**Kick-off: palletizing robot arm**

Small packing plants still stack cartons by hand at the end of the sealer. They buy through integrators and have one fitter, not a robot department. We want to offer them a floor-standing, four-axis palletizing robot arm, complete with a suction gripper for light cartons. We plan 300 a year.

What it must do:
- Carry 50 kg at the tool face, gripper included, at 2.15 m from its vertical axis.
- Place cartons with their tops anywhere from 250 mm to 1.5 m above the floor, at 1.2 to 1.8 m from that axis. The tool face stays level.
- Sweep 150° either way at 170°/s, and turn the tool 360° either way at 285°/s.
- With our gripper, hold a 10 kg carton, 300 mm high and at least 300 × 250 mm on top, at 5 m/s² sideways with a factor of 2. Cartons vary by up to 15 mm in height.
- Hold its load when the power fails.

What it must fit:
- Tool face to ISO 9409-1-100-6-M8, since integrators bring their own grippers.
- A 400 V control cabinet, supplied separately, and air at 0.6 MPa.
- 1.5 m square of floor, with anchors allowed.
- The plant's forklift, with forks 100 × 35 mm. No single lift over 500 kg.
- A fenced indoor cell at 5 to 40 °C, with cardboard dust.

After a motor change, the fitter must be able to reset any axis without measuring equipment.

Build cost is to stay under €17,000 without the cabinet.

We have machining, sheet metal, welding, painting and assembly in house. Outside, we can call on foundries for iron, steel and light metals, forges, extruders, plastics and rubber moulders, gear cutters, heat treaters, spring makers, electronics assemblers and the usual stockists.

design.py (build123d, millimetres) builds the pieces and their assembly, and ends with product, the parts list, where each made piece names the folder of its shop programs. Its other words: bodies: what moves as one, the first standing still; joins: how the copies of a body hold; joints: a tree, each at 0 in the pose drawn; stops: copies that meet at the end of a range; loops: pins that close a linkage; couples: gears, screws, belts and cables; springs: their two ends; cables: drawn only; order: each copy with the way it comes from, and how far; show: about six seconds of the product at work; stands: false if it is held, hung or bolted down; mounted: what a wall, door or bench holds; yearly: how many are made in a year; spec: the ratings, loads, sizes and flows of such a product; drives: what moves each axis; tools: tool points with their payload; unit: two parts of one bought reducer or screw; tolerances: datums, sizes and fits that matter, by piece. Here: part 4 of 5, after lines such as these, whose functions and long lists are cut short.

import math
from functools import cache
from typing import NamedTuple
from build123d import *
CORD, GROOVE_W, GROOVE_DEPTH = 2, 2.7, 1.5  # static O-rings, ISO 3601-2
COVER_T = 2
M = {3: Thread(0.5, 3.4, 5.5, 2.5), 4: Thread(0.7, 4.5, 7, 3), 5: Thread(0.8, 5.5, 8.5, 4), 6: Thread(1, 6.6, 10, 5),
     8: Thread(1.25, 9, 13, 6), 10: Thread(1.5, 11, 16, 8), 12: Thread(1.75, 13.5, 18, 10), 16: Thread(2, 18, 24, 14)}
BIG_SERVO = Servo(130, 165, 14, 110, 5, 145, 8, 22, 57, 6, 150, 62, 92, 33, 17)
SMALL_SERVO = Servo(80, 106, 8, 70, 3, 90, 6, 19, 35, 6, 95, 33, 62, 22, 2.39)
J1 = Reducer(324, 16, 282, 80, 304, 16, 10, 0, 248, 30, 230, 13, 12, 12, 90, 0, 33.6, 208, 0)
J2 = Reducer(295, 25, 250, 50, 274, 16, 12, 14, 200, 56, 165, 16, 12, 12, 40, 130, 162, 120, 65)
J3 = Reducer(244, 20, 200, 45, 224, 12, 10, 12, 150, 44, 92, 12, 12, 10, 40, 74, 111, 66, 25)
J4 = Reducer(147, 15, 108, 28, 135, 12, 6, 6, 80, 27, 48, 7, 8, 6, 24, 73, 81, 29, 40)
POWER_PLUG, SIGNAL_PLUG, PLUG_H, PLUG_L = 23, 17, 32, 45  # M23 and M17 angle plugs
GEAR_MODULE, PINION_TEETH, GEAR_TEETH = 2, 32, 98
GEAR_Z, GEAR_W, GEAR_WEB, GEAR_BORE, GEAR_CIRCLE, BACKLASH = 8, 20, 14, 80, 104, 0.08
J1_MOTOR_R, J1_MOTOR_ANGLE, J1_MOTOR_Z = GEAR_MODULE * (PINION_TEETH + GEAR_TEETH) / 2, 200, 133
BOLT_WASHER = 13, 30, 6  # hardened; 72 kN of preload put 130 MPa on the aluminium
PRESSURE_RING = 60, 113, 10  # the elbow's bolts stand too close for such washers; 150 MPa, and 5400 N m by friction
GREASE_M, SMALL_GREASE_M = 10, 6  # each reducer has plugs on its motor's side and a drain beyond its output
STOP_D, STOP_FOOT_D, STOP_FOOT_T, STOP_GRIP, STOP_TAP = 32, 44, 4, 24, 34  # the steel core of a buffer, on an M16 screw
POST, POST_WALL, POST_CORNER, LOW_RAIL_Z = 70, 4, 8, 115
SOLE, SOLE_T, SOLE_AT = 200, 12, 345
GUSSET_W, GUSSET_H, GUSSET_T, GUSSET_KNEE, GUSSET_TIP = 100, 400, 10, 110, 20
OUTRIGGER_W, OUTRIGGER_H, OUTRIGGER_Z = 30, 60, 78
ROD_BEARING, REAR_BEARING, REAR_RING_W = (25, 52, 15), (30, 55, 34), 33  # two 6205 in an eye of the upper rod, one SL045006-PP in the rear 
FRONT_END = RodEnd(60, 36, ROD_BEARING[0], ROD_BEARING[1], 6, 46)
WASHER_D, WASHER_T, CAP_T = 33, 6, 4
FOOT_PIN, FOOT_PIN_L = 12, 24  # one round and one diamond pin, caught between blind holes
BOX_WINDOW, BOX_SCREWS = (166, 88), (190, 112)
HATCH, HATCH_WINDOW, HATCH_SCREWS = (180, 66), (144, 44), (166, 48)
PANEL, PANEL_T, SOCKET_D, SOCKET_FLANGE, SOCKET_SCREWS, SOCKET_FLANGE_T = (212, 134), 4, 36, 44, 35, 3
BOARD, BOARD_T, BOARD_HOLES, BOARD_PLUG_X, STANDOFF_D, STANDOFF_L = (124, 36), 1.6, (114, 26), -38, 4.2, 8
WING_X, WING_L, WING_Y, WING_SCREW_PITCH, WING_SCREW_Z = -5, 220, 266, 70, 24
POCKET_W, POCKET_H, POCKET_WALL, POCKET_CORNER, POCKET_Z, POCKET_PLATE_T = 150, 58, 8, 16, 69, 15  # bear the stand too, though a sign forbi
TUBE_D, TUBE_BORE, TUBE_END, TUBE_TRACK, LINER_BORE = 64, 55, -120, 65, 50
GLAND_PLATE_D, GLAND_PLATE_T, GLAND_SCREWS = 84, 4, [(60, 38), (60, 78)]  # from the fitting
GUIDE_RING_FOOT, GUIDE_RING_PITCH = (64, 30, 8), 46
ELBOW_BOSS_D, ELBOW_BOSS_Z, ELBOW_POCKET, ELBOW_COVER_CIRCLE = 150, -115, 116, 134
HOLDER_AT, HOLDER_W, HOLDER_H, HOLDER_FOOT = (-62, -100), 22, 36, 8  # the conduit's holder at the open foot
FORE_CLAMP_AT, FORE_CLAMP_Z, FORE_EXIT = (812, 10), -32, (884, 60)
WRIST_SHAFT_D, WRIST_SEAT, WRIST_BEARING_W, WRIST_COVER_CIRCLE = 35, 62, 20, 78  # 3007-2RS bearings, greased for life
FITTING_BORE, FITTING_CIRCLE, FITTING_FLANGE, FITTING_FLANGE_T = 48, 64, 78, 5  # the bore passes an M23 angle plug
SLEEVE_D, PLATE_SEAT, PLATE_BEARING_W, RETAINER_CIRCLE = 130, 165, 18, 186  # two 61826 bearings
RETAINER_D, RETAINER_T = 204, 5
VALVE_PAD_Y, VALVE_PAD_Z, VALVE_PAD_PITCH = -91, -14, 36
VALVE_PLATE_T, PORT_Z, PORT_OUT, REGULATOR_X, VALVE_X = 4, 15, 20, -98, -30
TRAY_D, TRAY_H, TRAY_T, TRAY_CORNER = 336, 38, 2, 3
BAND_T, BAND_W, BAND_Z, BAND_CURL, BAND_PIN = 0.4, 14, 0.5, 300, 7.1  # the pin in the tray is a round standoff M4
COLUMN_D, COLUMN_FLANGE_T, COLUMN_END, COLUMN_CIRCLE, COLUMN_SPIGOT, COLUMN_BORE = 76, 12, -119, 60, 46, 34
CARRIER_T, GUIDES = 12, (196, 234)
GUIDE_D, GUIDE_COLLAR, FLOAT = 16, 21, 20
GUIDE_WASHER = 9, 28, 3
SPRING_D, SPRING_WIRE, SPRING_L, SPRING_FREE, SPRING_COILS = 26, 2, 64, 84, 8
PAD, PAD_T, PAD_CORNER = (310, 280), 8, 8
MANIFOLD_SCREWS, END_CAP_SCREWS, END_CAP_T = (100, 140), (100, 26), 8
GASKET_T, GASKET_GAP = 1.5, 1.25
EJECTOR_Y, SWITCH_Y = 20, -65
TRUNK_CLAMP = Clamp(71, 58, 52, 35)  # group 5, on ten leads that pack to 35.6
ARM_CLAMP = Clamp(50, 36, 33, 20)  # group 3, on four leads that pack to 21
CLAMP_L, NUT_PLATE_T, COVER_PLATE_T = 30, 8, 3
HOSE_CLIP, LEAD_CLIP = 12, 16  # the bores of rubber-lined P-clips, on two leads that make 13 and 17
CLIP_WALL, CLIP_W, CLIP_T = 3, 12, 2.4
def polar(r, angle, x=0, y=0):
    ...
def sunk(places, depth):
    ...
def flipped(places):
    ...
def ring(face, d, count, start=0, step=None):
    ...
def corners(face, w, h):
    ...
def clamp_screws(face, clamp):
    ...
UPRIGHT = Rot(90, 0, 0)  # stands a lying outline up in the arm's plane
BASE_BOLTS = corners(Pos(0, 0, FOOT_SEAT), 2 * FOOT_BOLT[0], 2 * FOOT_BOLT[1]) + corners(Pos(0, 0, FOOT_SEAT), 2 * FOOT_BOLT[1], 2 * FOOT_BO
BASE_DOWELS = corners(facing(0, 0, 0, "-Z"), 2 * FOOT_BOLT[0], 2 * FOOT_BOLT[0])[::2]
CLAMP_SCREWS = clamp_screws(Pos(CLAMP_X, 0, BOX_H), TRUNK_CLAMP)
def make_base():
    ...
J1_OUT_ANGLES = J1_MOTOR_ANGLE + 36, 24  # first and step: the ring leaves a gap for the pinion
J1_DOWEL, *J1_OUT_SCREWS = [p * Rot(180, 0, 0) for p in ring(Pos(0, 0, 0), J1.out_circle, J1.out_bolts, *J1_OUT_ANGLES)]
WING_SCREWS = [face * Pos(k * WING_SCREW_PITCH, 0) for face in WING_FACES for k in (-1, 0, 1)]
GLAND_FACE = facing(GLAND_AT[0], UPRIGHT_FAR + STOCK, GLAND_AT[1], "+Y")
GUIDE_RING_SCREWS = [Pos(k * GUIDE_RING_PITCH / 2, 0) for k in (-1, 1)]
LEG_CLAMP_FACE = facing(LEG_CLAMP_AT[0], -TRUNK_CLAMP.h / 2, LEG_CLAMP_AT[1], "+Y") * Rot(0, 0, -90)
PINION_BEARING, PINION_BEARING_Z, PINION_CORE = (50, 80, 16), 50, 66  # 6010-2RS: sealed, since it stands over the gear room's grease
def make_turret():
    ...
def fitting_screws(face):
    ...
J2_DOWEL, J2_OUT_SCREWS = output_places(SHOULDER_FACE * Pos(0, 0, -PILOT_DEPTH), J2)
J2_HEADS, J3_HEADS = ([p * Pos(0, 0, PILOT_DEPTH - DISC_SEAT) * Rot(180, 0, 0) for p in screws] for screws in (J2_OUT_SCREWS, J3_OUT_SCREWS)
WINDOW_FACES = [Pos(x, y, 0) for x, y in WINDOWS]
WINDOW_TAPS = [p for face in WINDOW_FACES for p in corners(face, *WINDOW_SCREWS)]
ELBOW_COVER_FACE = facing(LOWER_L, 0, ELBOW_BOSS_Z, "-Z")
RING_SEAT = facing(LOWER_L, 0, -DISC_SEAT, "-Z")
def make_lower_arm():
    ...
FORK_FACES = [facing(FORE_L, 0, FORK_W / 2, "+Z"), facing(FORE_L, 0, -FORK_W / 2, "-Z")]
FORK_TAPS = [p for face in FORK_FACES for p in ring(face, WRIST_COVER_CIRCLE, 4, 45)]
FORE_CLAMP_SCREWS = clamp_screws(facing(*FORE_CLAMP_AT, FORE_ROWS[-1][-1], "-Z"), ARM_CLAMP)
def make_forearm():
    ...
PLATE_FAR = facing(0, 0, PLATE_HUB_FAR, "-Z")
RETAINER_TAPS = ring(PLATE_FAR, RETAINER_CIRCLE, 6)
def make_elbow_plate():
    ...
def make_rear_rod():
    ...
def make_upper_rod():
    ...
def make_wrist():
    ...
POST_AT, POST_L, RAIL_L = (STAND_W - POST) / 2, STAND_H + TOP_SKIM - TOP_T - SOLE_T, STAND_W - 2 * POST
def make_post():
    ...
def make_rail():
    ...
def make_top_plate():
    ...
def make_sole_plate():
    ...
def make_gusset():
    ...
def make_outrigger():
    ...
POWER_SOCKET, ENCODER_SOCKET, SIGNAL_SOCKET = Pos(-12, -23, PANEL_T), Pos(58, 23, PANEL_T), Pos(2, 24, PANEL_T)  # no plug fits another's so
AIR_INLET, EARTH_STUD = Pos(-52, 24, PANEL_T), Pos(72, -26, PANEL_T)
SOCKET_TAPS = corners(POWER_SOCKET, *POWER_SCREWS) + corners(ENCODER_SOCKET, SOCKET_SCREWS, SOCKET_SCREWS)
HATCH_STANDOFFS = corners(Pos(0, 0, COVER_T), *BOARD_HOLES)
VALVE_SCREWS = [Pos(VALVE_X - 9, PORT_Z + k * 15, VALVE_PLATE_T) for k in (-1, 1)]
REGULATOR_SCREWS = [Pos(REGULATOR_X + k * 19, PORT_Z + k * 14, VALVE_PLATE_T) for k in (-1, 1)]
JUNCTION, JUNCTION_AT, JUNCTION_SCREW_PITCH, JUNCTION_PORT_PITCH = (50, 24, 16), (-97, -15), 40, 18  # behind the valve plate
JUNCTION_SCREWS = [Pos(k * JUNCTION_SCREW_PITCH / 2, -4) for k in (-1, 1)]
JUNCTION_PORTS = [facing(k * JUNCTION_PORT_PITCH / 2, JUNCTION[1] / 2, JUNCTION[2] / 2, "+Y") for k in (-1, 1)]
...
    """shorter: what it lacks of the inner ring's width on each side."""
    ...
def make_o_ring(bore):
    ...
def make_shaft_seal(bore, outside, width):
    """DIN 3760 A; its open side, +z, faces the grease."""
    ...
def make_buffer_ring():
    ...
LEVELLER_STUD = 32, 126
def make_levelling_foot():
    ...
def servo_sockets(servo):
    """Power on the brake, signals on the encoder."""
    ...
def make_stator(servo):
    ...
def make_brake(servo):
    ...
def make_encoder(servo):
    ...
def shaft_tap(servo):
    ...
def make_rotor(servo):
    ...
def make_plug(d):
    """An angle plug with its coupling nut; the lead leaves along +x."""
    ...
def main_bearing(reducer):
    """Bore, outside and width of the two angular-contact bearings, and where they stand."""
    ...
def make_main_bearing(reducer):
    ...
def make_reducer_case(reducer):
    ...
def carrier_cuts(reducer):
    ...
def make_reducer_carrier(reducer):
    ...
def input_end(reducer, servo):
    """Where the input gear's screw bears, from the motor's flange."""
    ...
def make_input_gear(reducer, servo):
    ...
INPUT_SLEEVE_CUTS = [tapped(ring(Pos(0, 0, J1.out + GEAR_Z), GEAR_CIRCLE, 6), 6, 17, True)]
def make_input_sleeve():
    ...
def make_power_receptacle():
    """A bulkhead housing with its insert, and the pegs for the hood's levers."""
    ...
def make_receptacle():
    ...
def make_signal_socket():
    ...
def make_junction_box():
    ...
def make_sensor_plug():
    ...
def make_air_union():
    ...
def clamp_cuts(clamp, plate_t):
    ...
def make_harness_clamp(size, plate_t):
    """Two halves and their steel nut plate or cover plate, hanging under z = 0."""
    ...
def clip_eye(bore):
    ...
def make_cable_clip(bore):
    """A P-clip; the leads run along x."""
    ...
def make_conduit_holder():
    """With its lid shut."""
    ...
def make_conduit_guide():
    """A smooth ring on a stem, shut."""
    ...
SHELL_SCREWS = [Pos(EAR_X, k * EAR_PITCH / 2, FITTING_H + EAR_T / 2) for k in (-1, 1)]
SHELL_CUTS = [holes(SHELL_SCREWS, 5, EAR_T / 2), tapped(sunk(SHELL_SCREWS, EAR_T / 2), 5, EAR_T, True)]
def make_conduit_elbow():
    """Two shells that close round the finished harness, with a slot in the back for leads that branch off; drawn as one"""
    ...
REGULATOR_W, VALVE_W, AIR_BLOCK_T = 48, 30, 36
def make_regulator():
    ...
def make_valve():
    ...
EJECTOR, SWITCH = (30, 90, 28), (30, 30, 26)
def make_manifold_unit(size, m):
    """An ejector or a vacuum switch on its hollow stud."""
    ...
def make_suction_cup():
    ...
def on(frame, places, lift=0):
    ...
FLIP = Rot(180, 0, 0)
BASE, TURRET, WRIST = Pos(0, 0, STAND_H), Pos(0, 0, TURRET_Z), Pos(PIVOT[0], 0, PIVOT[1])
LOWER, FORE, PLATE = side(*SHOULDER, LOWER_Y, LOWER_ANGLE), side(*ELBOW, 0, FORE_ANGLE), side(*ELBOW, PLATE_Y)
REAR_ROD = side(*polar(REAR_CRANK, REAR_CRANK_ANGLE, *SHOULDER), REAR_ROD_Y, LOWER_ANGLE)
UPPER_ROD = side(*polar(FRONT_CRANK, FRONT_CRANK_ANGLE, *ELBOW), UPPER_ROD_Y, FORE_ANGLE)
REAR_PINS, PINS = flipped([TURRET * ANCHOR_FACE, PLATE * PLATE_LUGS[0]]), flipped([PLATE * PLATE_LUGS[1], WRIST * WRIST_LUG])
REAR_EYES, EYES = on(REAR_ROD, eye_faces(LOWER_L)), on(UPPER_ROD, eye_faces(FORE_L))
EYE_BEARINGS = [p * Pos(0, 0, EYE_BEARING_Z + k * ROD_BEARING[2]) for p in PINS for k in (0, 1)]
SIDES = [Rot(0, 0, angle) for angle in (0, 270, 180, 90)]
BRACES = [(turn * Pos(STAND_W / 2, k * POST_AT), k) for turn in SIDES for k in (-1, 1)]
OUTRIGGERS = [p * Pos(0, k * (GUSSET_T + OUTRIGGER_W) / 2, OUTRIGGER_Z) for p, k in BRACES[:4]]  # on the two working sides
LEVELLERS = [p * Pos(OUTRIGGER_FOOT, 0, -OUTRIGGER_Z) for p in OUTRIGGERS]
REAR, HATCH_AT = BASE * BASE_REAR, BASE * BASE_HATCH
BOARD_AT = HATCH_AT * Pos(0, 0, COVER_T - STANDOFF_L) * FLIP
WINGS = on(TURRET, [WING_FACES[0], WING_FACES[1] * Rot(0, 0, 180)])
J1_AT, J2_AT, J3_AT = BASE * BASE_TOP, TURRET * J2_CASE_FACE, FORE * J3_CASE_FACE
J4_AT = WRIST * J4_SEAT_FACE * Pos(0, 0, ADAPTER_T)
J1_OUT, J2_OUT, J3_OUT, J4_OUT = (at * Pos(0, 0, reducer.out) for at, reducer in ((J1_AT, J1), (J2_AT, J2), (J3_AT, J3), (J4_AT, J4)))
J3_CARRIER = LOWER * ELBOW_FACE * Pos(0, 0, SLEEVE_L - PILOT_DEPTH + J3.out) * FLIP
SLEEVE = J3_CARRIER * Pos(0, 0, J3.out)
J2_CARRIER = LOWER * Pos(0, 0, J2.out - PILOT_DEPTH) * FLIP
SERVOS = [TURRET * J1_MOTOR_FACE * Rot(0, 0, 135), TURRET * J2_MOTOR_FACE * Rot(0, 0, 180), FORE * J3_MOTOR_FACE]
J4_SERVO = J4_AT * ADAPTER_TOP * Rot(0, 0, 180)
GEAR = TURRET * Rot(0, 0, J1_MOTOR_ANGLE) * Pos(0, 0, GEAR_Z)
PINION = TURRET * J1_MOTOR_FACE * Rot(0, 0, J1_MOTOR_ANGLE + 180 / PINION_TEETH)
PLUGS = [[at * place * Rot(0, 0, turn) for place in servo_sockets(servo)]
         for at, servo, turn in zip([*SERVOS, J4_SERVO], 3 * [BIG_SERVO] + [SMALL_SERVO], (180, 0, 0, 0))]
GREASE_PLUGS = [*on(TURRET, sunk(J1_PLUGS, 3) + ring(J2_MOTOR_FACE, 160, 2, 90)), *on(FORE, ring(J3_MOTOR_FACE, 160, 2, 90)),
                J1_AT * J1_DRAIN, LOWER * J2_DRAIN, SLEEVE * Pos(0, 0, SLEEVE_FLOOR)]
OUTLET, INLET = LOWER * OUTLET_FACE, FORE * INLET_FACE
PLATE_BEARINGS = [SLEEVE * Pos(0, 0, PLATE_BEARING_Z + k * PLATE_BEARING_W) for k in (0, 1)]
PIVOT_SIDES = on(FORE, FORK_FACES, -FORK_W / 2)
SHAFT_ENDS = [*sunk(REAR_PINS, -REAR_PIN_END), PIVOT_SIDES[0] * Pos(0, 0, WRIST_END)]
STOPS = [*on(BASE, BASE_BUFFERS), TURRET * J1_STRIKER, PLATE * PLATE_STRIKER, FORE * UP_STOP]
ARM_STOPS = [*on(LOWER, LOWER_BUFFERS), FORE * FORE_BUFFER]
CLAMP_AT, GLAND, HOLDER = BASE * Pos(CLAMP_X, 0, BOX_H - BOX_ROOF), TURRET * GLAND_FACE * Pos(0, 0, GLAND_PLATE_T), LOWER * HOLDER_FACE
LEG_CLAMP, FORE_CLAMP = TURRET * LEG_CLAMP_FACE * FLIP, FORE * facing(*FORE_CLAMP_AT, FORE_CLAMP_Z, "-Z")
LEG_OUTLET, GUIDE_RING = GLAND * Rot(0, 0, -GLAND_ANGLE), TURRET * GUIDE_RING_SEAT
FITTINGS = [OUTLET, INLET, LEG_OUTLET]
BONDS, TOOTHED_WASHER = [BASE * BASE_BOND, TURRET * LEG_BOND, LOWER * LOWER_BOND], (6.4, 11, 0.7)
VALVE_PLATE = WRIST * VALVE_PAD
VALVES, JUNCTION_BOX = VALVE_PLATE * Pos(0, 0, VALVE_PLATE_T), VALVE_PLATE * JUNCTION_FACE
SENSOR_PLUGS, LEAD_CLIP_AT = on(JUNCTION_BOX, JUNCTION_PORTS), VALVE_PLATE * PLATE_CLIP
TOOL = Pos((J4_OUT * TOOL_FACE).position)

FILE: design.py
GUIDE_AT = corners(TOOL * Pos(0, 0, PAD_Z), *GUIDES)
BUSHES, TRAY_STUD = sunk(GUIDE_AT, -SPRING_L), TOOL * Pos(*TRAY_PIN, -TRAY_T)
HOSE_CLIPS = [TOOL * HUB_SCREWS[0], TRAY_STUD * Rot(0, 0, COIL_LAST + 90) * FLIP]
MANIFOLD_AT = on(TOOL, MANIFOLDS, PAD_Z - PAD_T)
END_FACES = [at * end for at in MANIFOLD_AT for end in MANIFOLD_ENDS]
END_SCREWS = [p for face in END_FACES for p in corners(face * Pos(0, 0, GASKET_GAP + END_CAP_T), *END_CAP_SCREWS)]
EJECTORS, SWITCHES = ([at * Pos(0, y, PAD_T) for at in MANIFOLD_AT] for y in (EJECTOR_Y, SWITCH_Y))
O_RING_Z = GROOVE_DEPTH / 2


def motor_screws(at, servo):
    return ring(at * Pos(0, 0, servo.flange_t), servo.circle, 4, 45)


def case_screws(at, reducer):
    return ring(at * Pos(0, 0, reducer.flange_t), reducer.circle, reducer.bolts, 180 / reducer.bolts)


def main_bearings(at, reducer):
    return [at * Pos(0, 0, z) * make_main_bearing(reducer) for z in main_bearing(reducer)[1]]


def copies(places, piece):
    return [place * piece for place in places]


if __name__ == "__main__":
    assembly = Compound(children=[
        *copies([turn * Pos(SOLE_AT, SOLE_AT) for turn in SIDES], make_sole_plate()),  # Sole plate
        *copies([turn * Pos(POST_AT, POST_AT, SOLE_T) for turn in SIDES], make_post()),  # Post
        *copies([turn * Pos(POST_AT, RAIL_L / 2, z) * UPRIGHT for z in (LOW_RAIL_Z, SOLE_T + POST_L - POST / 2) for turn in SIDES], make_rail()),  # Rail
        *copies([p * Pos(0, GUSSET_T / 2, SOLE_T) * UPRIGHT for p, _ in BRACES], make_gusset()),  # Gusset
        Pos(0, 0, SOLE_T + POST_L) * make_top_plate(),  # Top plate-1
        *copies(OUTRIGGERS, make_outrigger()),  # Outrigger
        *copies(LEVELLERS, make_levelling_foot()),  # Levelling foot
        *copies(sunk(LEVELLERS, 10.8 + OUTRIGGER_H / 2 - OUTRIGGER_Z), make_nut(12, 18, 10.8)),  # Foot nut
        *copies(sunk(LEVELLERS, -OUTRIGGER_H / 2 - OUTRIGGER_Z), make_nut(12, 18, 10.8)),  # Lock nut

        BASE * make_base(),  # Base-1
        BASE * BASE_DOWELS[0] * Pos(0, 0, -FOOT_PIN_L / 2) * make_dowel(FOOT_PIN, FOOT_PIN_L),  # Base dowel-1
        BASE * BASE_DOWELS[1] * Pos(0, 0, -FOOT_PIN_L / 2) * Rot(0, 0, 45) * make_diamond_pin(FOOT_PIN, FOOT_PIN_L),  # Diamond pin-1
        *copies(on(BASE, BASE_BOLTS), make_washer(17, 30, 3)),  # Base washer
        *copies(on(BASE, BASE_BOLTS, 3), make_cap_screw(16, 55)),  # Base bolt
        *copies(STOPS, make_stop_sleeve()),  # Stop sleeve
        *copies(STOPS, make_buffer_ring()),  # Stop ring
        *copies(ARM_STOPS, make_stop_sleeve()),  # Buffer sleeve
        *copies(ARM_STOPS, make_buffer_ring()),  # Buffer ring
        *copies(sunk(STOPS + ARM_STOPS, -STOP_GRIP), make_cap_screw(16, 55)),  # Stop screw
        CLAMP_AT * make_harness_clamp(TRUNK_CLAMP, NUT_PLATE_T),  # Harness clamp-1
        *copies(on(BASE, CLAMP_SCREWS), make_cap_screw(6, 80)),  # Harness screw
        REAR * make_connector_plate(),  # Connector plate-1
        *copies(on(REAR, corners(Pos(0, 0, PANEL_T), *BOX_SCREWS)), make_button_screw(6, 12)),  # Connector plate screw
        REAR * POWER_SOCKET * make_power_receptacle(),  # Power receptacle-1
        REAR * ENCODER_SOCKET * make_receptacle(),  # Receptacle-1
        REAR * SIGNAL_SOCKET * make_signal_socket(),  # Signal socket-1
        REAR * SIGNAL_SOCKET * Pos(0, 0, -PANEL_T) * FLIP * make_nut(16, 24, 8),  # Socket nut-1
        *copies(on(REAR, SOCKET_TAPS, SOCKET_FLANGE_T), make_cap_screw(4, 8)),  # Receptacle screw
        REAR * AIR_INLET * make_air_union(),  # Air union-1
        REAR * AIR_INLET * Pos(0, 0, -PANEL_T) * FLIP * make_nut(20, 30, 10),  # Union nut-1
        REAR * EARTH_STUD * Pos(0, 0, -PANEL_T) * FLIP * make_cap_screw(6, 20),  # Earth screw-1
        *copies([REAR * EARTH_STUD, *BONDS], make_washer(*TOOTHED_WASHER)),  # Earth washer
        REAR * EARTH_STUD * Pos(0, 0, TOOTHED_WASHER[2]) * make_nut(6, 10, 5.2),  # Earth nut-1
        *copies(sunk(BONDS, -TOOTHED_WASHER[2]), make_cap_screw(6, 10)),  # Bonding screw
        HATCH_AT * make_battery_hatch(),  # Battery hatch-1
        *copies(corners(HATCH_AT * Pos(0, 0, COVER_T), *HATCH_SCREWS), make_button_screw(5, 10)),  # Hatch screw
        *copies(flipped(on(HATCH_AT, HATCH_STANDOFFS)), make_washer(3, STANDOFF_D, STANDOFF_L)),  # Standoff
        BOARD_AT * make_battery_board(),  # Battery board-1
        *copies(corners(BOARD_AT * Pos(0, 0, BOARD_T), *BOARD_HOLES), make_button_screw(3, 6)),  # Board screw

        J1_AT * make_reducer_case(J1),  # Waist reducer case-1
        J1_AT * make_reducer_carrier(J1),  # Waist reducer carrier-1
        *main_bearings(J1_AT, J1),  # Waist main bearing
        J1_AT * Rot(0, 0, J1_MOTOR_ANGLE) * make_input_sleeve(),  # Waist input sleeve-1
        J1_AT * Pos(0, 0, O_RING_Z) * make_o_ring(J1.spigot + 3),  # Waist case seal-1
        J1_OUT * Pos(0, 0, -O_RING_Z) * make_o_ring(J1.seal),  # Waist face seal-1
        *copies(case_screws(J1_AT, J1), make_cap_screw(10, 35)),  # Waist case screw
        GEAR * make_centre_gear(),  # Centre gear-1
        *copies(on(GEAR, GEAR_SCREWS), make_cap_screw(6, 25)),  # Gear screw
        GEAR * Pos(0, 0, 6) * make_shaft_seal(TUBE_TRACK, GEAR_BORE, 8),  # Tube seal-1
        TURRET * make_turret(),  # Turret-1
        TURRET * make_cable_tube(),  # Cable tube-1
        TURRET * make_tube_liner(),  # Tube liner-1
        LEG_CLAMP * make_harness_clamp(TRUNK_CLAMP, COVER_PLATE_T),  # Turret clamp-1
        FORE_CLAMP * make_harness_clamp(ARM_CLAMP, NUT_PLATE_T),  # Forearm clamp-1
        *copies(on(TURRET, clamp_screws(LEG_CLAMP_FACE, TRUNK_CLAMP), TRUNK_CLAMP.h + COVER_PLATE_T), make_cap_screw(6, 75)),  # Turret clamp screw
        *copies(on(FORE, FORE_CLAMP_SCREWS), make_cap_screw(6, 65)),  # Forearm clamp screw
        TURRET * J1_DOWEL * Pos(0, 0, -14) * Rot(0, 0, -J1_OUT_ANGLES[0]) * make_diamond_pin(J1.dowel, 28),  # Waist dowel-1
        *copies(on(TURRET, J1_OUT_SCREWS, J1.out + J1.spigot_l), make_cap_screw(12, 130)),  # Turret bolt
        *copies(WINGS, make_pocket_plate()),  # Pocket plate
        *copies([p * Pos(-WING_L / 2, POCKET_Z - WING_SCREW_Z, POCKET_PLATE_T + POCKET_W / 2) * Rot(0, 90, 0) for p in WINGS], make_fork_pocket()),  # Fork pocket
        *copies([p * Pos(0, POCKET_Z + POCKET_H / 2 - WING_SCREW_Z, POCKET_PLATE_T + POCKET_W / 2) * Rot(-90, 0, 0) for p in WINGS], make_lift_sign()),  # Lift sign
        *copies(on(TURRET, WING_SCREWS, POCKET_PLATE_T), make_cap_screw(12, 35)),  # Pocket screw
        TURRET * GLAND_FACE * make_conduit_plate(),  # Conduit plate-1
        *copies([GLAND * Pos(*at) for at in GLAND_SCREWS], make_cap_screw(6, 16)),  # Conduit plate screw
        GUIDE_RING * make_conduit_guide(),  # Conduit guide-1
        *copies(on(GUIDE_RING, GUIDE_RING_SCREWS, GUIDE_RING_FOOT[2]), make_cap_screw(6, 20)),  # Conduit guide screw
        *copies(GREASE_PLUGS, make_set_screw(GREASE_M, 10)),  # Grease plug

        *copies(SERVOS, make_stator(BIG_SERVO)),  # Servo stator
        *copies(SERVOS, make_brake(BIG_SERVO)),  # Servo brake
        *copies(SERVOS, make_encoder(BIG_SERVO)),  # Servo encoder
        *copies([PINION, *SERVOS[1:]], make_rotor(BIG_SERVO)),  # Servo rotor
        *copies(sunk(SERVOS, -O_RING_Z), make_o_ring(BIG_SERVO.pilot + 2)),  # Servo seal
        *copies([p for at in SERVOS for p in motor_screws(at, BIG_SERVO)], make_cap_screw(8, 25)),  # Servo screw
        *copies([power for power, _ in PLUGS], make_plug(POWER_PLUG)),  # Power plug
        *copies([signal for _, signal in PLUGS], make_plug(SIGNAL_PLUG)),  # Encoder plug
        PINION * make_pinion(),  # Pinion-1
        PINION * Pos(0, 0, PINION_SEAT) * make_inner_ring(*PINION_BEARING, 1),  # Pinion bearing inner-1
        PINION * Pos(0, 0, PINION_SEAT) * make_outer_ring(*PINION_BEARING, 1),  # Pinion bearing outer-1
        PINION * Pos(0, 0, PINION_SEAT + PINION_BEARING[2]) * make_pinion_spacer(),  # Pinion spacer-1
        *copies([*sunk(PINS, -PIN_END), PINION * Pos(0, 0, PINION_FLOOR) * FLIP], make_end_washer()),  # End washer
        *copies([*sunk(PINS, -PIN_END - WASHER_T), PINION * Pos(0, 0, PINION_FLOOR - WASHER_T) * FLIP], make_countersunk_screw(8, 25)),  # End screw

        J2_AT * make_reducer_case(J2),  # Shoulder reducer case-1
        J2_CARRIER * make_reducer_carrier(J2),  # Shoulder reducer carrier-1
        *main_bearings(J2_AT, J2),  # Shoulder main bearing
        SERVOS[1] * make_input_gear(J2, BIG_SERVO),  # Shoulder input gear-1
        SERVOS[1] * Pos(0, 0, input_end(J2, BIG_SERVO)) * FLIP * make_cap_screw(8, J2.input_screw),  # Shoulder input screw-1
        J2_AT * Pos(0, 0, O_RING_Z) * make_o_ring(J2.spigot + 3),  # Shoulder case seal-1
        J2_OUT * Pos(0, 0, -O_RING_Z) * make_o_ring(J2.seal),  # Shoulder face seal-1
        *copies(case_screws(J2_AT, J2), make_cap_screw(12, 45)),  # Shoulder case screw
        LOWER * make_lower_arm(),  # Lower arm-1
        LOWER * J2_DOWEL[0] * Pos(0, 0, -14) * make_diamond_pin(J2.dowel, 28),  # Shoulder dowel-1
        *copies(on(LOWER, J2_HEADS), make_washer(*BOLT_WASHER)),  # Shoulder washer
        *copies(on(LOWER, J2_HEADS, BOLT_WASHER[2]), make_cap_screw(12, 60)),  # Shoulder bolt
        HOLDER * make_conduit_holder(),  # Conduit holder-1
        HOLDER * Pos(0, 0, HOLDER_FOOT) * make_cap_screw(6, 20),  # Holder screw-1
        *copies(on(LOWER, WINDOW_FACES), make_window_cover()),  # Window cover
        *copies(on(LOWER, WINDOW_TAPS, COVER_T), make_button_screw(5, 10)),  # Window screw
        LOWER * ELBOW_COVER_FACE * make_elbow_cover(),  # Elbow cover-1
        *copies(ring(LOWER * ELBOW_COVER_FACE * Pos(0, 0, COVER_T), ELBOW_COVER_CIRCLE, 4, 45), make_button_screw(5, 10)),  # Elbow cover screw
        *copies(FITTINGS, make_conduit_elbow()),  # Conduit elbow
        *copies(sunk([p for at in FITTINGS for p in fitting_screws(at)], -FITTING_FLANGE_T), make_cap_screw(5, 16)),  # Conduit screw
        *copies([at * p for at in FITTINGS for p in SHELL_SCREWS], make_cap_screw(5, 12)),  # Shell screw

        FORE * make_forearm(),  # Forearm-1
        J3_AT * make_reducer_case(J3),  # Elbow reducer case-1
        J3_CARRIER * make_reducer_carrier(J3),  # Elbow reducer carrier-1
        *main_bearings(J3_AT, J3),  # Elbow main bearing
        SERVOS[2] * make_input_gear(J3, BIG_SERVO),  # Elbow input gear-1
        SERVOS[2] * Pos(0, 0, input_end(J3, BIG_SERVO)) * FLIP * make_cap_screw(8, J3.input_screw),  # Elbow input screw-1
        J3_AT * Pos(0, 0, O_RING_Z) * make_o_ring(J3.spigot + 3),  # Elbow case seal-1
        J3_OUT * Pos(0, 0, -O_RING_Z) * make_o_ring(J3.seal),  # Elbow face seal-1
        *copies(case_screws(J3_AT, J3), make_cap_screw(10, 40)),  # Elbow case screw
        SLEEVE * make_elbow_sleeve(),  # Elbow sleeve-1
        SLEEVE * make_sleeve_spacer(),  # Sleeve spacer-1
        *copies([SLEEVE * SLEEVE_DOWEL[0] * Pos(0, 0, z + 12) * FLIP for z in (-SLEEVE_L, 0)], make_diamond_pin(J3.dowel, 24)),  # Elbow dowel
        LOWER * RING_SEAT * make_pressure_ring(),  # Pressure ring-1
        *copies(on(LOWER, J3_HEADS, PRESSURE_RING[2]), make_cap_screw(12, 130)),  # Elbow bolt
        PLATE * make_elbow_plate(),  # Elbow plate-1
        *copies(PLATE_BEARINGS, make_inner_ring(SLEEVE_D, PLATE_SEAT, PLATE_BEARING_W, 1)),  # Plate bearing inner
        *copies(PLATE_BEARINGS, make_outer_ring(SLEEVE_D, PLATE_SEAT, PLATE_BEARING_W, 1)),  # Plate bearing outer
        PLATE * PLATE_FAR * make_retainer(),  # Retainer-1
        *copies(on(PLATE, RETAINER_TAPS, RETAINER_T), make_button_screw(5, 16)),  # Retainer screw

        REAR_ROD * make_rear_rod(),  # Rear rod-1
        UPPER_ROD * make_upper_rod(),  # Upper rod-1
        *copies(PINS, make_rod_pin()),  # Rod pin
        *copies(sunk(PINS, -FRONT_END.lug_t), make_pin_spacer()),  # Pin spacer
        *copies(EYE_BEARINGS, make_inner_ring(*ROD_BEARING)),  # Rod bearing inner
        *copies(EYE_BEARINGS, make_outer_ring(*ROD_BEARING)),  # Rod bearing outer
        *copies(EYES, make_rod_cap()),  # Rod cap
        *copies(REAR_PINS, make_rear_pin()),  # Rear pin

        *copies(sunk(REAR_PINS, -REAR_BEARING_Z), make_inner_ring(*REAR_BEARING, 0.3, 8)),  # Rear bearing inner
        *copies(sunk(REAR_PINS, -REAR_RING_Z), make_outer_ring(*REAR_BEARING, 0.6, 8, REAR_RING_Z - REAR_BEARING_Z)),  # Rear bearing outer
        *copies(REAR_EYES, make_rear_cap()),  # Rear cap
        *copies([eye * p for eye in REAR_EYES + EYES for p in CAP_SCREWS], make_button_screw(5, 12)),  # Rod cap screw

        WRIST * make_wrist(),  # Wrist-1
        WRIST * UPRIGHT * make_wrist_shaft(),  # Wrist shaft-1
        *copies(SHAFT_ENDS, make_shaft_washer()),  # Shaft washer
        *copies(sunk(SHAFT_ENDS, -WASHER_T), make_countersunk_screw(8, 25)),  # Shaft screw
        *copies(sunk(PIVOT_SIDES, -WRIST_SPACER_Y), make_wrist_spacer()),  # Wrist spacer
        *copies(sunk(PIVOT_SIDES, -WRIST_BEARING_Y), make_inner_ring(WRIST_SHAFT_D, WRIST_SEAT, WRIST_BEARING_W, 1, 8)),  # Wrist bearing inner
        *copies(sunk(PIVOT_SIDES, -WRIST_BEARING_Y), make_outer_ring(WRIST_SHAFT_D, WRIST_SEAT, WRIST_BEARING_W, 1, 8)),  # Wrist bearing outer
        *copies(sunk(PIVOT_SIDES, -WRIST_END), make_washer(SHIM_BORE, WRIST_SEAT - 0.2, SHIM_T)),  # Wrist shim
        *copies(on(FORE, FORK_FACES), make_wrist_cover()),  # Wrist cover
        *copies(on(FORE, FORK_TAPS, CAP_T), make_button_screw(5, 12)),  # Wrist cover screw
        J4_AT * make_adapter(),  # Adapter-1
        *copies(on(J4_AT, ADAPTER_PLUGS), make_set_screw(SMALL_GREASE_M, 6)),  # Adapter plug
        J4_SERVO * make_stator(SMALL_SERVO),  # Flange servo stator-1
        J4_SERVO * make_brake(SMALL_SERVO),  # Flange servo brake-1
        J4_SERVO * make_encoder(SMALL_SERVO),  # Flange servo encoder-1
        J4_SERVO * make_rotor(SMALL_SERVO),  # Flange servo rotor-1
        J4_SERVO * Pos(0, 0, O_RING_Z) * make_o_ring(SMALL_SERVO.pilot + 2),  # Flange servo seal-1
        *copies(motor_screws(J4_SERVO, SMALL_SERVO), make_cap_screw(6, 20)),  # Flange servo screw
        J4_AT * make_reducer_case(J4),  # Flange reducer case-1
        J4_AT * make_reducer_carrier(J4),  # Flange reducer carrier-1
        *main_bearings(J4_AT, J4),  # Flange main bearing
        J4_SERVO * make_input_gear(J4, SMALL_SERVO),  # Flange input gear-1
        J4_SERVO * Pos(0, 0, input_end(J4, SMALL_SERVO)) * FLIP * make_cap_screw(6, J4.input_screw),  # Flange input screw-1
        J4_AT * Pos(0, 0, O_RING_Z) * make_o_ring(J4.spigot + 3),  # Flange case seal-1
        J4_OUT * Pos(0, 0, -O_RING_Z) * make_o_ring(J4.seal),  # Flange face seal-1
        *copies(case_screws(J4_AT, J4), make_cap_screw(6, 40)),  # Flange case screw
        J4_OUT * make_tool_flange(),  # Tool flange-1
        J4_OUT * J4_DRAIN * make_set_screw(SMALL_GREASE_M, 6),  # Flange plug-1
        J4_OUT * FLANGE_DOWEL[0] * Pos(0, 0, 8 - FLANGE_WEB) * FLIP * make_diamond_pin(J4.dowel, 16),  # Flange dowel-1
        *copies(on(J4_OUT, FLANGE_SCREWS), make_cap_screw(8, 30)),  # Flange bolt
        VALVE_PLATE * make_valve_plate(),  # Valve plate-1
        *copies(on(VALVES, [Pos(0, k * VALVE_PAD_PITCH / 2) for k in (-1, 1)]), make_cap_screw(6, 16)),  # Valve plate screw
        VALVES * make_regulator(),  # Filter regulator-1
        VALVES * make_valve(),  # Solenoid valve-1
        *copies(on(VALVES, REGULATOR_SCREWS + VALVE_SCREWS, AIR_BLOCK_T - VALVE_PLATE_T), make_cap_screw(4, 40)),  # Valve screw
        JUNCTION_BOX * make_junction_box(),  # Junction box-1
        *copies(on(JUNCTION_BOX, JUNCTION_SCREWS, JUNCTION[2]), make_cap_screw(4, 20)),  # Junction screw
        *copies(SENSOR_PLUGS, make_sensor_plug()),  # Signal plug
        LEAD_CLIP_AT * make_cable_clip(LEAD_CLIP),  # Lead clip-1
        LEAD_CLIP_AT * Pos(0, 0, CLIP_T) * make_cap_screw(4, 6),  # Plate clip screw-1
        TOOL * make_coil_hub(),  # Coil hub-1
        *copies(on(TOOL, HUB_SCREWS[1:]), make_cap_screw(4, 10)),  # Hub screw
        *copies(HOSE_CLIPS, make_cable_clip(HOSE_CLIP)),  # Hose clip
        *copies(sunk(HOSE_CLIPS, -CLIP_T), make_cap_screw(4, 12)),  # Hose clip screw

        TOOL * Pos(0, 0, -TRAY_T) * make_hose_tray(),  # Hose tray-1
        TRAY_STUD * TRAY_FLOOR * make_washer(4, BAND_PIN, BAND_W),  # Band pin-1
        TOOL * Pos(0, 0, BAND_Z) * make_coil_band(),  # Coil band-1
        TOOL * make_column(),  # Column-1
        TOOL * COLUMN_DOWEL[0] * Pos(0, 0, 11) * FLIP * make_diamond_pin(8, 20),  # Tool dowel-1
        *copies(flipped(on(TOOL, COLUMN_SCREWS, -COLUMN_FLANGE_T)), make_cap_screw(8, 30)),  # Column screw
        TOOL * Pos(0, 0, CARRIER_Z) * make_carrier_plate(),  # Carrier plate-1
        *copies(on(TOOL, COLUMN_TAPS, CARRIER_T), make_cap_screw(8, 30)),  # Carrier screw
        *copies(BUSHES, make_guide_bush()),  # Guide bush
        *copies([at * p for at in BUSHES for p in BUSH_SCREWS], make_cap_screw(4, 12)),  # Bush screw
        *copies(GUIDE_AT, make_guide_collar()),  # Guide collar
        *copies(GUIDE_AT, make_guide_rod()),  # Guide rod
        *copies(GUIDE_AT, make_float_spring()),  # Float spring
        *copies(sunk(GUIDE_AT, -GUIDE_L), make_washer(*GUIDE_WASHER)),  # Guide washer
        *copies(sunk(GUIDE_AT, -GUIDE_L - GUIDE_WASHER[2]), make_cap_screw(8, 16)),  # Guide screw
        TOOL * Pos(0, 0, PAD_Z - PAD_T) * make_pad_plate(),  # Pad plate-1
        *copies(flipped(sunk(GUIDE_AT, PAD_T)), make_cap_screw(8, 20)),  # Pad screw
        *copies(MANIFOLD_AT, make_manifold()),  # Manifold
        *copies(on(TOOL, PAD_SCREWS, PAD_Z), make_cap_screw(6, 20)),  # Manifold screw
        *copies(END_FACES, make_gasket()),  # Gasket
        *copies(sunk(END_FACES, -GASKET_GAP), make_end_cap()),  # End cap
        *copies(END_SCREWS, make_cap_screw(4, 20)),  # End cap screw
        *copies([at * p for at in MANIFOLD_AT for p in SUCKERS], make_suction_cup()),  # Suction cup
        *copies(EJECTORS, make_manifold_unit(EJECTOR, 12)),  # Ejector
        *copies(SWITCHES, make_manifold_unit(SWITCH, 8)),  # Vacuum switch
    ])


# ======================================================================== Product
ORANGE, BLACK, BLACKED = "#ff8a0a paint", "black paint", "blackened steel"
IRON, A356, S235, C45, ALLOY = "cast iron", "aluminium A356", "mild steel S235", "steel C45", "aluminium 6061-T6"
MADE = {
    (IRON, ORANGE): "Base, Turret",
    ("ductile iron", ORANGE): "Rear rod",
    (A356, ORANGE): "Lower arm, Forearm, Elbow plate, Upper rod, Wrist",  # the foundry brings them to T6 before they are machined
    (S235, BLACK): "Sole plate, Post, Rail, Gusset, Top plate, Outrigger, Pocket plate, Fork pocket, Connector plate, Battery hatch, Window cover, Valve plate, Conduit plate",
    (S235, ORANGE): "Elbow cover, Retainer",
    (S235, BLACKED): "Pinion spacer, Sleeve spacer",
    (C45, BLACK): "Stop sleeve",
    (C45, BLACKED): "Cable tube, Elbow sleeve, Pressure ring, Pin spacer, End washer, Wrist shaft, Wrist spacer, Shaft washer",
    ("alloy steel 42CrMo4", BLACKED): "Rod pin, Rear pin",
    (C45, ORANGE): "Tool flange",
    ("alloy steel 42CrMo4", "steel"): "Centre gear, Pinion",
    (ALLOY, ORANGE): "Rod cap, Rear cap, Wrist cover",
    (ALLOY, "aluminium"): "Adapter, Guide collar",
    (ALLOY, BLACK): "Column, Carrier plate, Pad plate",
    ("aluminium 5052-H32", BLACK): "Hose tray",
    ("aluminium 5052-H32", "#ffe11a paint"): "Lift sign",
    ("aluminium 6063-T6", "aluminium"): "Manifold",
    ("hardened shaft steel", "steel"): "Guide rod",
    ("acetal (POM)", "black plastic"): "Tube liner",
    ("spring steel", BLACKED): "Float spring",
    ("stainless spring steel 301", "steel"): "Coil band",
    ("PA6", "black plastic"): "Coil hub",
    ("acetal (POM)", "#b9d860 plastic"): "End cap",
    ("rubber NBR", "black rubber"): "Gasket",
    ("FR4", "green"): "Battery board",
}
SCREWS = {  # class 12.9, set with thread-locker; plugs and studs into grease or air take thread sealant; neither is drawn
    "M4x6": "Plate clip screw", "M4x8": "Receptacle screw", "M4x10": "Hub screw", "M4x12": "Bush screw, Hose clip screw", "M4x20": "End cap screw, Junction screw", "M4x40": "Valve screw",
    "M5x16": "Conduit screw", "M6x10": "Bonding screw", "M6x16": "Valve plate screw, Conduit plate screw", "M6x20": "Earth screw, Flange servo screw, Manifold screw, Holder screw, Conduit guide screw",
    "M6x25": "Gear screw", "M6x40": "Flange case screw, Flange input screw", "M6x65": "Forearm clamp screw", "M6x75": "Turret clamp screw", "M6x80": "Harness screw",
    "M8x16": "Guide screw", "M8x20": "Pad screw", "M8x25": "Elbow input screw, Servo screw", "M8x30": "Flange bolt, Carrier screw",
    "M8x65": "Shoulder input screw", "M10x35": "Waist case screw", "M10x40": "Elbow case screw", "M12x35": "Pocket screw",
    "M12x45": "Shoulder case screw", "M12x60": "Shoulder bolt", "M12x130": "Turret bolt, Elbow bolt", "M16x55": "Base bolt, Stop screw",
}
STANDARD = {
    "ISO7380 M3x6": "Board screw", "ISO7380 M5x10": "Hatch screw, Window screw, Elbow cover screw", "ISO7380 M5x12": "Rod cap screw, Wrist cover screw",
    "ISO7380 M5x16": "Retainer screw", "ISO7380 M6x12": "Connector plate screw", "ISO10642 M8x25": "End screw, Shaft screw", "ISO4035 M16x1.5": "Socket nut",
    "ISO4026 M6x6": "Adapter plug, Flange plug", "ISO4026 M10x10": "Grease plug", "ISO4032 M6": "Earth nut", "ISO4032 M12": "Foot nut",
    "ISO4035 M20x1.5": "Union nut", "ISO7089 M16": "Base washer", "STANDOFF M3x8": "Standoff", "STANDOFF M4x14": "Band pin",
    "ISO2338 12x24": "Base dowel",
    "BEARING 6205": "Rod bearing inner, Rod bearing outer",  # sealed on both sides (2RS)
    f"ORING {BIG_SERVO.pilot + 2}x{CORD}": "Servo seal", f"ORING {SMALL_SERVO.pilot + 2}x{CORD}": "Flange servo seal",
}
AXES = {"Waist": J1, "Shoulder": J2, "Elbow": J3, "Flange": J4}


def xyz(place):
    return [round(v, 3) for v in (place.position if isinstance(place, Location) else place)]


def heading(place, way=(0, 0, 1)):
    return [round(v, 5) for v in ((place * Pos(*way)).position - place.position).normalized()]


def thread(male, d, pitch, place, start, end):
    return {"male": male, "d": d, "pitch": pitch, "from": xyz(place * Pos(0, 0, start)), "to": xyz(place * Pos(0, 0, end))}


def stud(m, length):
    return [thread(True, m, M[m].pitch, Pos(0, 0, 0), 0, -length)]


def taps(cuts):
    return [thread(False, cut.size, M[cut.size].pitch, place, 0, -cut.depth) for cut in cuts if cut.how == "tap" for place in cut.at]


def unit(name, material, finish, grams, threads=()):
    return {"bought": name, "material": material, "finish": finish, "grams": grams, **({"threads": list(threads)} if threads else {})}


def servo_pieces(prefix, name, servo, grams):
    power, signal = servo_sockets(servo)
    threads = [], [thread(True, POWER_PLUG, 1, power, 4, 14)], [thread(True, SIGNAL_PLUG, 1, signal, 4, 14)], taps(shaft_tap(servo))
    return {f"{prefix} {part}": unit(name, "steel", "steel" if part == "rotor" else BLACK, g, t) for part, g, t in zip(("stator", "brake", "encoder", "rotor"), grams, threads)}


def reducer_pieces(axis, name, grams):
    case, carrier, bearing, gear = grams
    return {f"{axis} reducer case": unit(name, "steel", ORANGE, case), f"{axis} reducer carrier": unit(name, "steel", ORANGE, carrier, taps(carrier_cuts(AXES[axis]))),
            f"{axis} main bearing": unit(name, "steel", "steel", bearing),
            f"{axis} input {'sleeve' if axis == 'Waist' else 'gear'}": unit(name, "steel", "steel", gear, taps(INPUT_SLEEVE_CUTS) if axis == "Waist" else ()),
            f"{axis} case seal": {"bought": f"ORING {AXES[axis].spigot + 3}x{CORD}"}, f"{axis} face seal": {"bought": f"ORING {AXES[axis].seal}x{CORD}"}}


def bearing_pieces(names, name, grams):
    return {part: unit(name, "steel", "steel", g) for part, g in zip(names.split(", "), grams)}


PIECES = {
    **{name: {"folder": name.lower().replace(" ", "_"), "material": material, "finish": finish} for (material, finish), names in MADE.items() for name in names.split(", ")},
    "Buffer sleeve": {"folder": "stop_sleeve", "material": C45, "finish": "#ffe11a paint"},
    **{name: {"bought": f"ISO4762 {size}", "finish": BLACKED} for size, names in SCREWS.items() for name in names.split(", ")},
    "Column screw": {"bought": "ISO4762 M8x30", "finish": "zinc steel"}, "Shell screw": {"bought": "ISO4762 M5x12", "finish": "zinc steel"},
    "Lock nut": {"bought": "ISO4032 M12", "finish": BLACKED},
    **{name: {"bought": size} for size, names in STANDARD.items() for name in names.split(", ")},
    **servo_pieces("Servo", "AC servo motor 130 frame 400 V 3.6 kW 17 N m, 4000 rpm at most, thermal protector, 24 V brake, 17-bit multi-turn absolute encoder", BIG_SERVO, (7400, 2600, 500, 3500)),
    **servo_pieces("Flange servo", "AC servo motor 80 frame 400 V 750 W 2.39 N m, 4000 rpm at most, thermal protector, 24 V brake, 17-bit multi-turn absolute encoder", SMALL_SERVO, (1600, 600, 150, 850)),
    **reducer_pieces("Waist", "hollow cycloidal reducer 33.6:1, 1470 N m", (10000, 23000, 1000, 2000)),
    **reducer_pieces("Shoulder", "cycloidal reducer 162:1, 3700 N m", (13000, 26000, 1800, 600)),
    **reducer_pieces("Elbow", "cycloidal reducer 111:1, 1600 N m", (7500, 11000, 1300, 280)),
    **reducer_pieces("Flange", "cycloidal reducer 81:1, 167 N m", (2000, 2000, 250, 180)),
    **bearing_pieces("Pinion bearing inner, Pinion bearing outer", "ball bearing 6010-2RS 50x80x16, greased for life, 5000 rpm", (100, 160)),
    **bearing_pieces("Rear bearing inner, Rear bearing outer", "sealed double-row cylindrical roller bearing SL045006-PP 30x55x34, C0 67 kN", (190, 160)),
    **bearing_pieces("Plate bearing inner, Plate bearing outer", "ball bearing 61826-2RS 130x165x18", (350, 500)),
    **bearing_pieces("Wrist bearing inner, Wrist bearing outer", "double-row angular ball bearing 3007-2RS 35x62x20", (90, 130)),
    "Tube seal": unit("rotary shaft seal 65x80x8", "rubber NBR", "black rubber", 30),
    "Levelling foot": unit("levelling foot 60 M12x100", "steel", "zinc steel", 255, [thread(True, 12, M[12].pitch, Pos(0, 0, 0), *LEVELLER_STUD)]),
    "Diamond pin": unit("diamond dowel pin 12x24, ground g6 and p6", "steel", "steel", 17),
    # On each carrier and on the tool flange the pilot centres and the bolts pass the torque; the pin only clocks, so it is relieved along the radius
    **{f"{name} dowel": unit(f"diamond dowel pin {size}, ground g6 and p6", "steel", "steel", grams)
       for name, size, grams in (("Waist", "12x28", 19), ("Shoulder", "12x28", 19), ("Elbow", "10x24", 12), ("Flange", "6x16", 3), ("Tool", "8x20", 6))},
    "Wrist shim": unit("shim ring DIN 988 50x62x0.5", "spring steel", "steel", 4),
    "Shoulder washer": unit("heavy washer DIN 7349 13x30x6, 400 HV", "steel", BLACKED, 27),
    "Stop ring": unit("rubber tube 52x32, 90 Shore A, cut to length", "rubber NBR", "black rubber", 60),
    "Buffer ring": unit("polyurethane tube 52x32, 90 Shore A, cut to length", "TPU", "#ffe11a plastic", 57),
    "Harness clamp": unit("elastomer cable clamp DIN 3015-1 group 5, 35 mm, with steel nut plate", "TPE", "black rubber", 210, taps(clamp_cuts(TRUNK_CLAMP, NUT_PLATE_T))),
    "Turret clamp": unit("elastomer cable clamp DIN 3015-1 group 5, 35 mm, with steel cover plate", "TPE", "black rubber", 135),
    "Forearm clamp": unit("elastomer cable clamp DIN 3015-1 group 3, 20 mm, with steel nut plate", "TPE", "black rubber", 130, taps(clamp_cuts(ARM_CLAMP, NUT_PLATE_T))),
    "Lead clip": unit("rubber-lined P-clip DIN 3016-1 16x12", "steel", "black rubber", 10),
    "Hose clip": unit("rubber-lined P-clip DIN 3016-1 12x12", "steel", "black rubber", 8),
    "Conduit holder": unit("conduit holder NW29 with lid", "PA6", "black plastic", 25),
    "Power receptacle": unit("modular heavy-duty receptacle size 24B with earth: 9 contacts 690 V 40 A, 6 contacts 500 V 16 A, 24 contacts 250 V 10 A", "aluminium", "grey paint", 380),
    "Receptacle": unit("circular flange receptacle 24-28, keyed, 24 signal contacts", "aluminium", "#4a4d3a paint", 70),
    "Signal socket": unit("panel connector M12 A-coded, 5 contacts, 24 V, M16x1.5", "brass", "nickel", 20, [thread(True, 16, 1.5, Pos(0, 0, 0), 0, -16)]),
    "Junction box": unit("sensor junction box with two M12 sockets, 24 V", "PA6", "black plastic", 35, [thread(False, 12, 1, at, 0, -10) for at in JUNCTION_PORTS]),
    "Signal plug": unit("moulded plug M12 A-coded", "PA6", "black plastic", 14, [thread(True, 12, 1, Pos(0, 0, 0), 0, -8)]),
    "Air union": unit("bulkhead push-in union 10 mm M20x1.5", "brass", "nickel", 70, [thread(True, 20, 1.5, Pos(0, 0, 0), 0, -22)]),
    "Power plug": unit("angle plug M23 630 V 30 A", "zinc", BLACK, 130, [thread(False, POWER_PLUG, 1, Pos(0, 0, 0), 4, 14)]),
    "Encoder plug": unit("angle plug M17 signal", "zinc", BLACK, 60, [thread(False, SIGNAL_PLUG, 1, Pos(0, 0, 0), 4, 14)]),
    "Conduit elbow": unit("divisible flanged conduit elbow NW29 with breakout", "PA6", "black plastic", 200, taps(SHELL_CUTS)),
    "Conduit guide": unit("divisible gliding ring for NW29 conduit, on a stem", "acetal (POM)", "black plastic", 90),
    "Filter regulator": unit("filter regulator G1/4 with gauge, 1 MPa", "aluminium", "aluminium", 280),
    "Solenoid valve": unit("3/2 solenoid valve G1/4 24 V 3 W, normally open", "aluminium", "black plastic", 190),
    "Earth washer": unit("toothed lock washer DIN 6798 A6.4", "spring steel", "zinc steel", 0.4),
    "Guide bush": unit("flanged linear ball bushing LMK16LUU 16x28x70", "steel", "steel", 160),
    "Guide washer": unit("washer ISO 7094 9x28x3", "steel", "zinc steel", 13),
    "Suction cup": unit("bellows suction cup 32 mm with flow valve, M8", "PVC", "#1746b4 plastic", 18, stud(8, MANIFOLD_WALL)),
    "Ejector": unit("multi-stage vacuum ejector 0.6 MPa, -75 kPa, M12, with non-return valve and normally closed 3 mm release valve 24 V 1 W", "PA6", "black plastic", 110, stud(12, PAD_T + MANIFOLD_WALL)),
    "Vacuum switch": unit("vacuum switch 24 V PNP, M8", "ABS", "white plastic", 40, stud(8, PAD_T + MANIFOLD_WALL)),
}
PIECES["Coil band"]["flexible"] = True
COUNTS = {
    2: "Harness screw, Turret clamp screw, Forearm clamp screw, Conduit plate screw, Conduit guide screw, Hub screw, "
       "Wrist shim, Waist main bearing, Shoulder main bearing, Elbow main bearing, Flange main bearing, Pocket plate, Fork pocket, Lift sign, Window cover, Elbow dowel, "
       "Plate bearing inner, Plate bearing outer, Wrist spacer, Wrist bearing inner, Wrist bearing outer, Wrist cover, Adapter plug, Valve plate screw, Junction screw, Signal plug, Hose clip, "
       "Rod pin, Pin spacer, Rod cap, Rear pin, Rear bearing inner, Rear bearing outer, Rear cap, Manifold, Ejector, Vacuum switch",
    4: "Sole plate, Post, Outrigger, Levelling foot, Foot nut, Lock nut, Connector plate screw, Hatch screw, Standoff, Board screw, Elbow cover screw, Flange servo screw, Valve screw, "
       "Rod bearing inner, Rod bearing outer, Carrier screw, Guide bush, Guide rod, Guide collar, Float spring, Guide washer, Guide screw, Pad screw, Gasket, End cap",
    6: "Gear screw, Pocket screw, Retainer screw, Column screw",
    8: "Base washer, Base bolt, Window screw, Wrist cover screw, Manifold screw",
}
COUNT = {name: n for n, names in COUNTS.items() for name in names.split(", ")} | {f"{axis} case screw": reducer.bolts for axis, reducer in AXES.items()} | {
    "Receptacle screw": len(SOCKET_TAPS), "Turret bolt": len(J1_OUT_SCREWS), "Flange bolt": len(FLANGE_SCREWS),
    "Shoulder washer": len(J2_HEADS), "Shoulder bolt": len(J2_HEADS), "Elbow bolt": len(J3_HEADS), "Bush screw": len(BUSHES) * len(BUSH_SCREWS),
    "End cap screw": len(END_SCREWS), "Suction cup": 2 * len(SUCKERS)}


def each(names):
    """Copies from a list such as "Post, Rail 1-4, Servo rotor 2"; a bare name means all of its copies."""
    found = []
    for entry in names.split(", "):
        name, _, last = entry.rpartition(" ")
        if not last[0].isdigit():
            name, last = entry, f"1-{COUNT.get(entry, 1)}"
        found += [f"{name}-{k}" for k in range(int(last.split("-")[0]), int(last.split("-")[-1]) + 1)]
    return found


def servo(k):
    return f"Servo stator {k}, Servo brake {k}, Servo encoder {k}"


def servo_fittings(k):
    return f"Servo seal {k}, Servo screw {4 * k - 3}-{4 * k}, Power plug {k}, Encoder plug {k}"


def case(axis):
    return f"{axis} reducer case, {axis} main bearing, {axis} case seal, {axis} case screw"


def carrier(axis):
    return f"{axis} reducer carrier, {axis} face seal"


def fitting(k):
    return f"Conduit elbow {k}, Conduit screw {4 * k - 3}-{4 * k}, Shell screw {2 * k - 1}-{2 * k}"


def pin(k):
    return f"Rod pin {k}, Pin spacer {k}, Rod bearing inner {2 * k - 1}-{2 * k}, End washer {k}, End screw {k}"


def rear_pin(k):
    return f"Rear pin {k}, Rear bearing inner {k}, Shaft washer {k}, Shaft screw {k}"


def stop(k):
    """The screw, ring and sleeve of a stop; the yellow buffers count on from the black ones."""
    name, n = ("Stop", k) if k <= len(STOPS) else ("Buffer", k - len(STOPS))
    return f"{name} sleeve {n}, {name} ring {n}, Stop screw {k}"


J4_MOTOR = "Flange servo stator, Flange servo brake, Flange servo encoder"
BODIES = {
    "frame": "Base",
    "turret": f"Turret, Cable tube, Tube liner, {carrier('Waist')}, Waist dowel, Turret bolt, Pocket plate, Fork pocket, Lift sign, Pocket screw, {stop(3)}, Grease plug 1-4, Grease plug 7, "
              f"Turret clamp, Turret clamp screw, Earth washer 3, Bonding screw 2, Conduit plate, Conduit plate screw, {fitting(3)}, Conduit guide, Conduit guide screw, "
              f"{servo(1)}, {servo_fittings(1)}, {servo(2)}, {servo_fittings(2)}, Pinion bearing outer, "
              f"Pinion spacer, {case('Shoulder')}, {rear_pin(1)}",
    "waist gear": "Centre gear, Gear screw, Tube seal, Waist input sleeve",
    "waist rotor": "Servo rotor 1, Pinion, Pinion bearing inner, End washer 3, End screw 3",
    "shoulder rotor": "Servo rotor 2, Shoulder input gear, Shoulder input screw",
    "lower arm": f"Lower arm, {carrier('Shoulder')}, Shoulder dowel, Shoulder washer, Shoulder bolt, {stop(6)}, {stop(7)}, Grease plug 8-9, "
                 "Window cover, Window screw, Elbow cover, Elbow cover screw, Earth washer 4, Bonding screw 3, "
                 f"Conduit holder, Holder screw, {fitting(1)}, {carrier('Elbow')}, Elbow sleeve, Sleeve spacer, Elbow dowel, Pressure ring, Elbow bolt, Plate bearing inner",
    "forearm": f"Forearm, {case('Elbow')}, {servo(3)}, {servo_fittings(3)}, Grease plug 5-6, {stop(5)}, {stop(8)}, {fitting(2)}, "
               "Forearm clamp, Forearm clamp screw, Wrist bearing outer, Wrist shim, Wrist cover, Wrist cover screw",
    "elbow rotor": "Servo rotor 3, Elbow input gear, Elbow input screw",
    "elbow plate": f"Elbow plate, Plate bearing outer, Retainer, Retainer screw, {stop(4)}, {rear_pin(2)}, {pin(1)}",
    "rear rod": "Rear rod, Rear bearing outer, Rear cap, Rod cap screw 1-8",
    "upper rod": "Upper rod, Rod bearing outer, Rod cap, Rod cap screw 9-16",
    "wrist": f"Wrist, Wrist shaft, Wrist spacer, Wrist bearing inner, Shaft washer 3, Shaft screw 3, {pin(2)}, Adapter, Adapter plug, {J4_MOTOR}, Flange servo seal, Flange servo screw, Power plug 4, "
             f"Encoder plug 4, {case('Flange')}, Valve plate, Valve plate screw, Filter regulator, Solenoid valve, Valve screw, "
             "Junction box, Junction screw, Signal plug, Lead clip, Plate clip screw, Coil hub, Hub screw, Hose clip 1, Hose clip screw 1",
    "flange rotor": "Flange servo rotor, Flange input gear, Flange input screw",
    "gripper": f"Tool flange, {carrier('Flange')}, Flange dowel, Flange bolt, Flange plug, Hose tray, Band pin, Coil band, Hose clip 2, Hose clip screw 2, Column, Tool dowel, Column screw, "
               "Carrier plate, Carrier screw, Guide bush, Bush screw, Float spring",
    "pad": "Pad plate, Guide rod, Guide collar, Guide washer, Guide screw, Pad screw, Manifold, Manifold screw, Gasket, End cap, End cap screw, Suction cup, Ejector, Vacuum switch",
}


def joined(how, first, second):
    """Pairs copies in turn; a single copy pairs with all."""
    a, b = each(first), each(second)
    return [[a[k * len(a) // max(len(a), len(b))], b[k * len(b) // max(len(a), len(b))], how] for k in range(max(len(a), len(b)))]


NEXT_POST = [1, 2, 2, 3, 3, 4, 4, 1]
JOINS = [  # the welds are MAG fillets
    *joined("weld", "Post", "Sole plate"), *joined("weld", "Post", "Top plate"), *joined("weld", "Rail 5-8", "Top plate"), *joined("weld", "Fork pocket", "Pocket plate"), *joined("glue", "Lift sign", "Fork pocket"),
    *[[f"Rail-{k // 2 + 1 + level}", f"Post-{post}", "weld"] for level in (0, 4) for k, post in enumerate(NEXT_POST)],
    *[[f"Gusset-{(k ^ 1) + 1}", f"{name}-{post}", "weld"] for name in ("Post", "Sole plate") for k, post in enumerate(NEXT_POST)],
    *joined("weld", "Outrigger", "Gusset 1-4"),  # all round the lap
    *joined("press", "Standoff", "Battery hatch"), *joined("press", "Base dowel, Diamond pin", "Top plate"),
    *joined("glue", "Stop ring 1-5, Buffer ring 1-3", "Stop sleeve 1-5, Buffer sleeve 1-3"),
    *joined("press", "Cable tube", "Turret"),  # with sealant, which keeps the grease in
    *joined("press", "Tube seal", "Centre gear"), *joined("press", "Tube liner", "Cable tube"),
    *joined("press", "Pinion bearing inner", "Pinion"), *joined("press", "Plate bearing inner", "Elbow sleeve"),
    *joined("press", "Rear pin, Rod pin", "Turret, Elbow plate, Elbow plate, Wrist"),
    *joined("press", "Rear bearing inner", "Rear pin"), *joined("press", "Rod bearing inner", "Rod pin"),
    *joined("glue", "Guide collar", "Guide rod"), *joined("press", "Tool dowel", "Column"),
    *joined("press", "Waist dowel, Shoulder dowel, Elbow dowel, Flange dowel", "Waist reducer carrier, Shoulder reducer carrier, Elbow reducer carrier, Elbow sleeve, Flange reducer carrier"),
]

UP, DOWN, NEAR, FAR, FRONT, BACK = [0, 0, 1], [0, 0, -1], [0, -1, 0], [0, 1, 0], [1, 0, 0], [-1, 0, 0]


def hinge(name, parent, body, place, axis, **words):
    return {"name": name, "type": "hinge", "on": parent, "moves": body, "at": xyz(place), "axis": axis, **words}


JOINTS = [
    hinge("waist", "frame", "turret", TURRET, UP, range=[-150, 150]),
    # The elbow plate's stops hold the forearm between 19 degrees up and 113 down, whatever the lower arm does (the controller: 15 and 110).
    # So the elbow folds a little before the lower arm goes right back, and the lower arm leans forward before the elbow opens fully.
    hinge("shoulder", "turret", "lower arm", LOWER, FAR, range=[-18, 107], after={"elbow": -8.5}),
    hinge("elbow", "lower arm", "forearm", FORE, NEAR, range=[-48, 75], after={"shoulder": 66}),
    hinge("plate", "lower arm", "elbow plate", PLATE, FAR),
    hinge("rear rod", "turret", "rear rod", REAR_ROD, FAR),
    hinge("wrist", "forearm", "wrist", WRIST, FAR),
    hinge("upper rod", "elbow plate", "upper rod", UPPER_ROD, FAR),
    hinge("flange", "wrist", "gripper", J4_OUT, UP, range=[-360, 360]),
    {"name": "float", "type": "slide", "on": "gripper", "moves": "pad", "at": xyz(TOOL * Pos(0, 0, CARRIER_Z)), "axis": UP, "range": [0, FLOAT]},
    hinge("waist gear", "turret", "waist gear", GEAR, UP),
    hinge("waist rotor", "turret", "waist rotor", PINION, UP),
    hinge("shoulder rotor", "turret", "shoulder rotor", SERVOS[1], FAR),
    hinge("elbow rotor", "forearm", "elbow rotor", SERVOS[2], NEAR),
    hinge("flange rotor", "wrist", "flange rotor", J4_SERVO, UP),
]
WAIST_RATIO, EFFICIENCY = (J1.ratio - 1) * GEAR_TEETH / PINION_TEETH, 0.85


def drive(joint, motor, ratio, servo_type, limit, peak, speed):
    """The rated torque is the motor's through the gearing, or the reducer's if that is less."""
    return {"joint": joint, "by": each(motor), "rated": min(limit, round(servo_type.torque * ratio * EFFICIENCY)), "peak": peak, "speed": speed, "brake": True}


# ---- Harness: a way is a list of (body, frame, point, heading)
def lead(d, way, finish="black rubber"):
    return {"d": d, "finish": finish, "through": [[body, xyz(frame * Pos(*at)), heading(frame, ahead)] for body, frame, at, ahead in way]}


def strand(way, shift):
    """One lead of a bundle; its shift off the middle is given at the way's start, and is carried round the bends."""
    last, laid = None, []
    for body, frame, at, ahead in way:
        along = Vector(heading(frame, ahead))
        if last is not None and last.cross(along).length > 1e-3:
            shift = shift.rotate(Axis((0, 0, 0), last.cross(along)), last.get_angle(along))
        laid.append((body, WORLD, tuple((frame * Pos(*at)).position + shift), tuple(along)))
        last = along
    return laid


def through_waist(socket, r, angle):
    """From the back of the connector plate through both clamps, at a place in the bore of the turret's."""
    return [("frame", REAR * socket, (0, 0, -PANEL_T - 13), DOWN), *backward(strand(backward(WAIST_RUN), Vector(*polar(r, angle))))]


def in_conduit(way, r, angle):
    """Along a way that starts at the mouth of the forearm's inlet; the angle counts from the breakout's side."""
    return strand(way, Vector(heading(INLET * Rot(-angle, 0, 0))) * r)


def out_of_forearm(r, angle):
    """Through the forearm's clamp and up out of the root of its fork."""
    y, z = polar(r, angle, 0, FORE_CLAMP_Z + ARM_CLAMP.h / 2)
    return [*[("forearm", FORE, (FORE_CLAMP_AT[0] + k * CLAMP_L / 2, FORE_CLAMP_AT[1] + y, z), FRONT) for k in (-1, 1)], ("forearm", FORE, (FORE_EXIT[0] - y, FORE_EXIT[1], z), FAR)]


def through_clip(body, clip, bore, shift, way):
    return [(body, clip * clip_eye(bore), (k * way * CLIP_W / 2, *shift), (way, 0, 0)) for k in (-1, 1)]


def into(body, plug):
    return body, plug, (PLUG_L, 0, PLUG_H), BACK
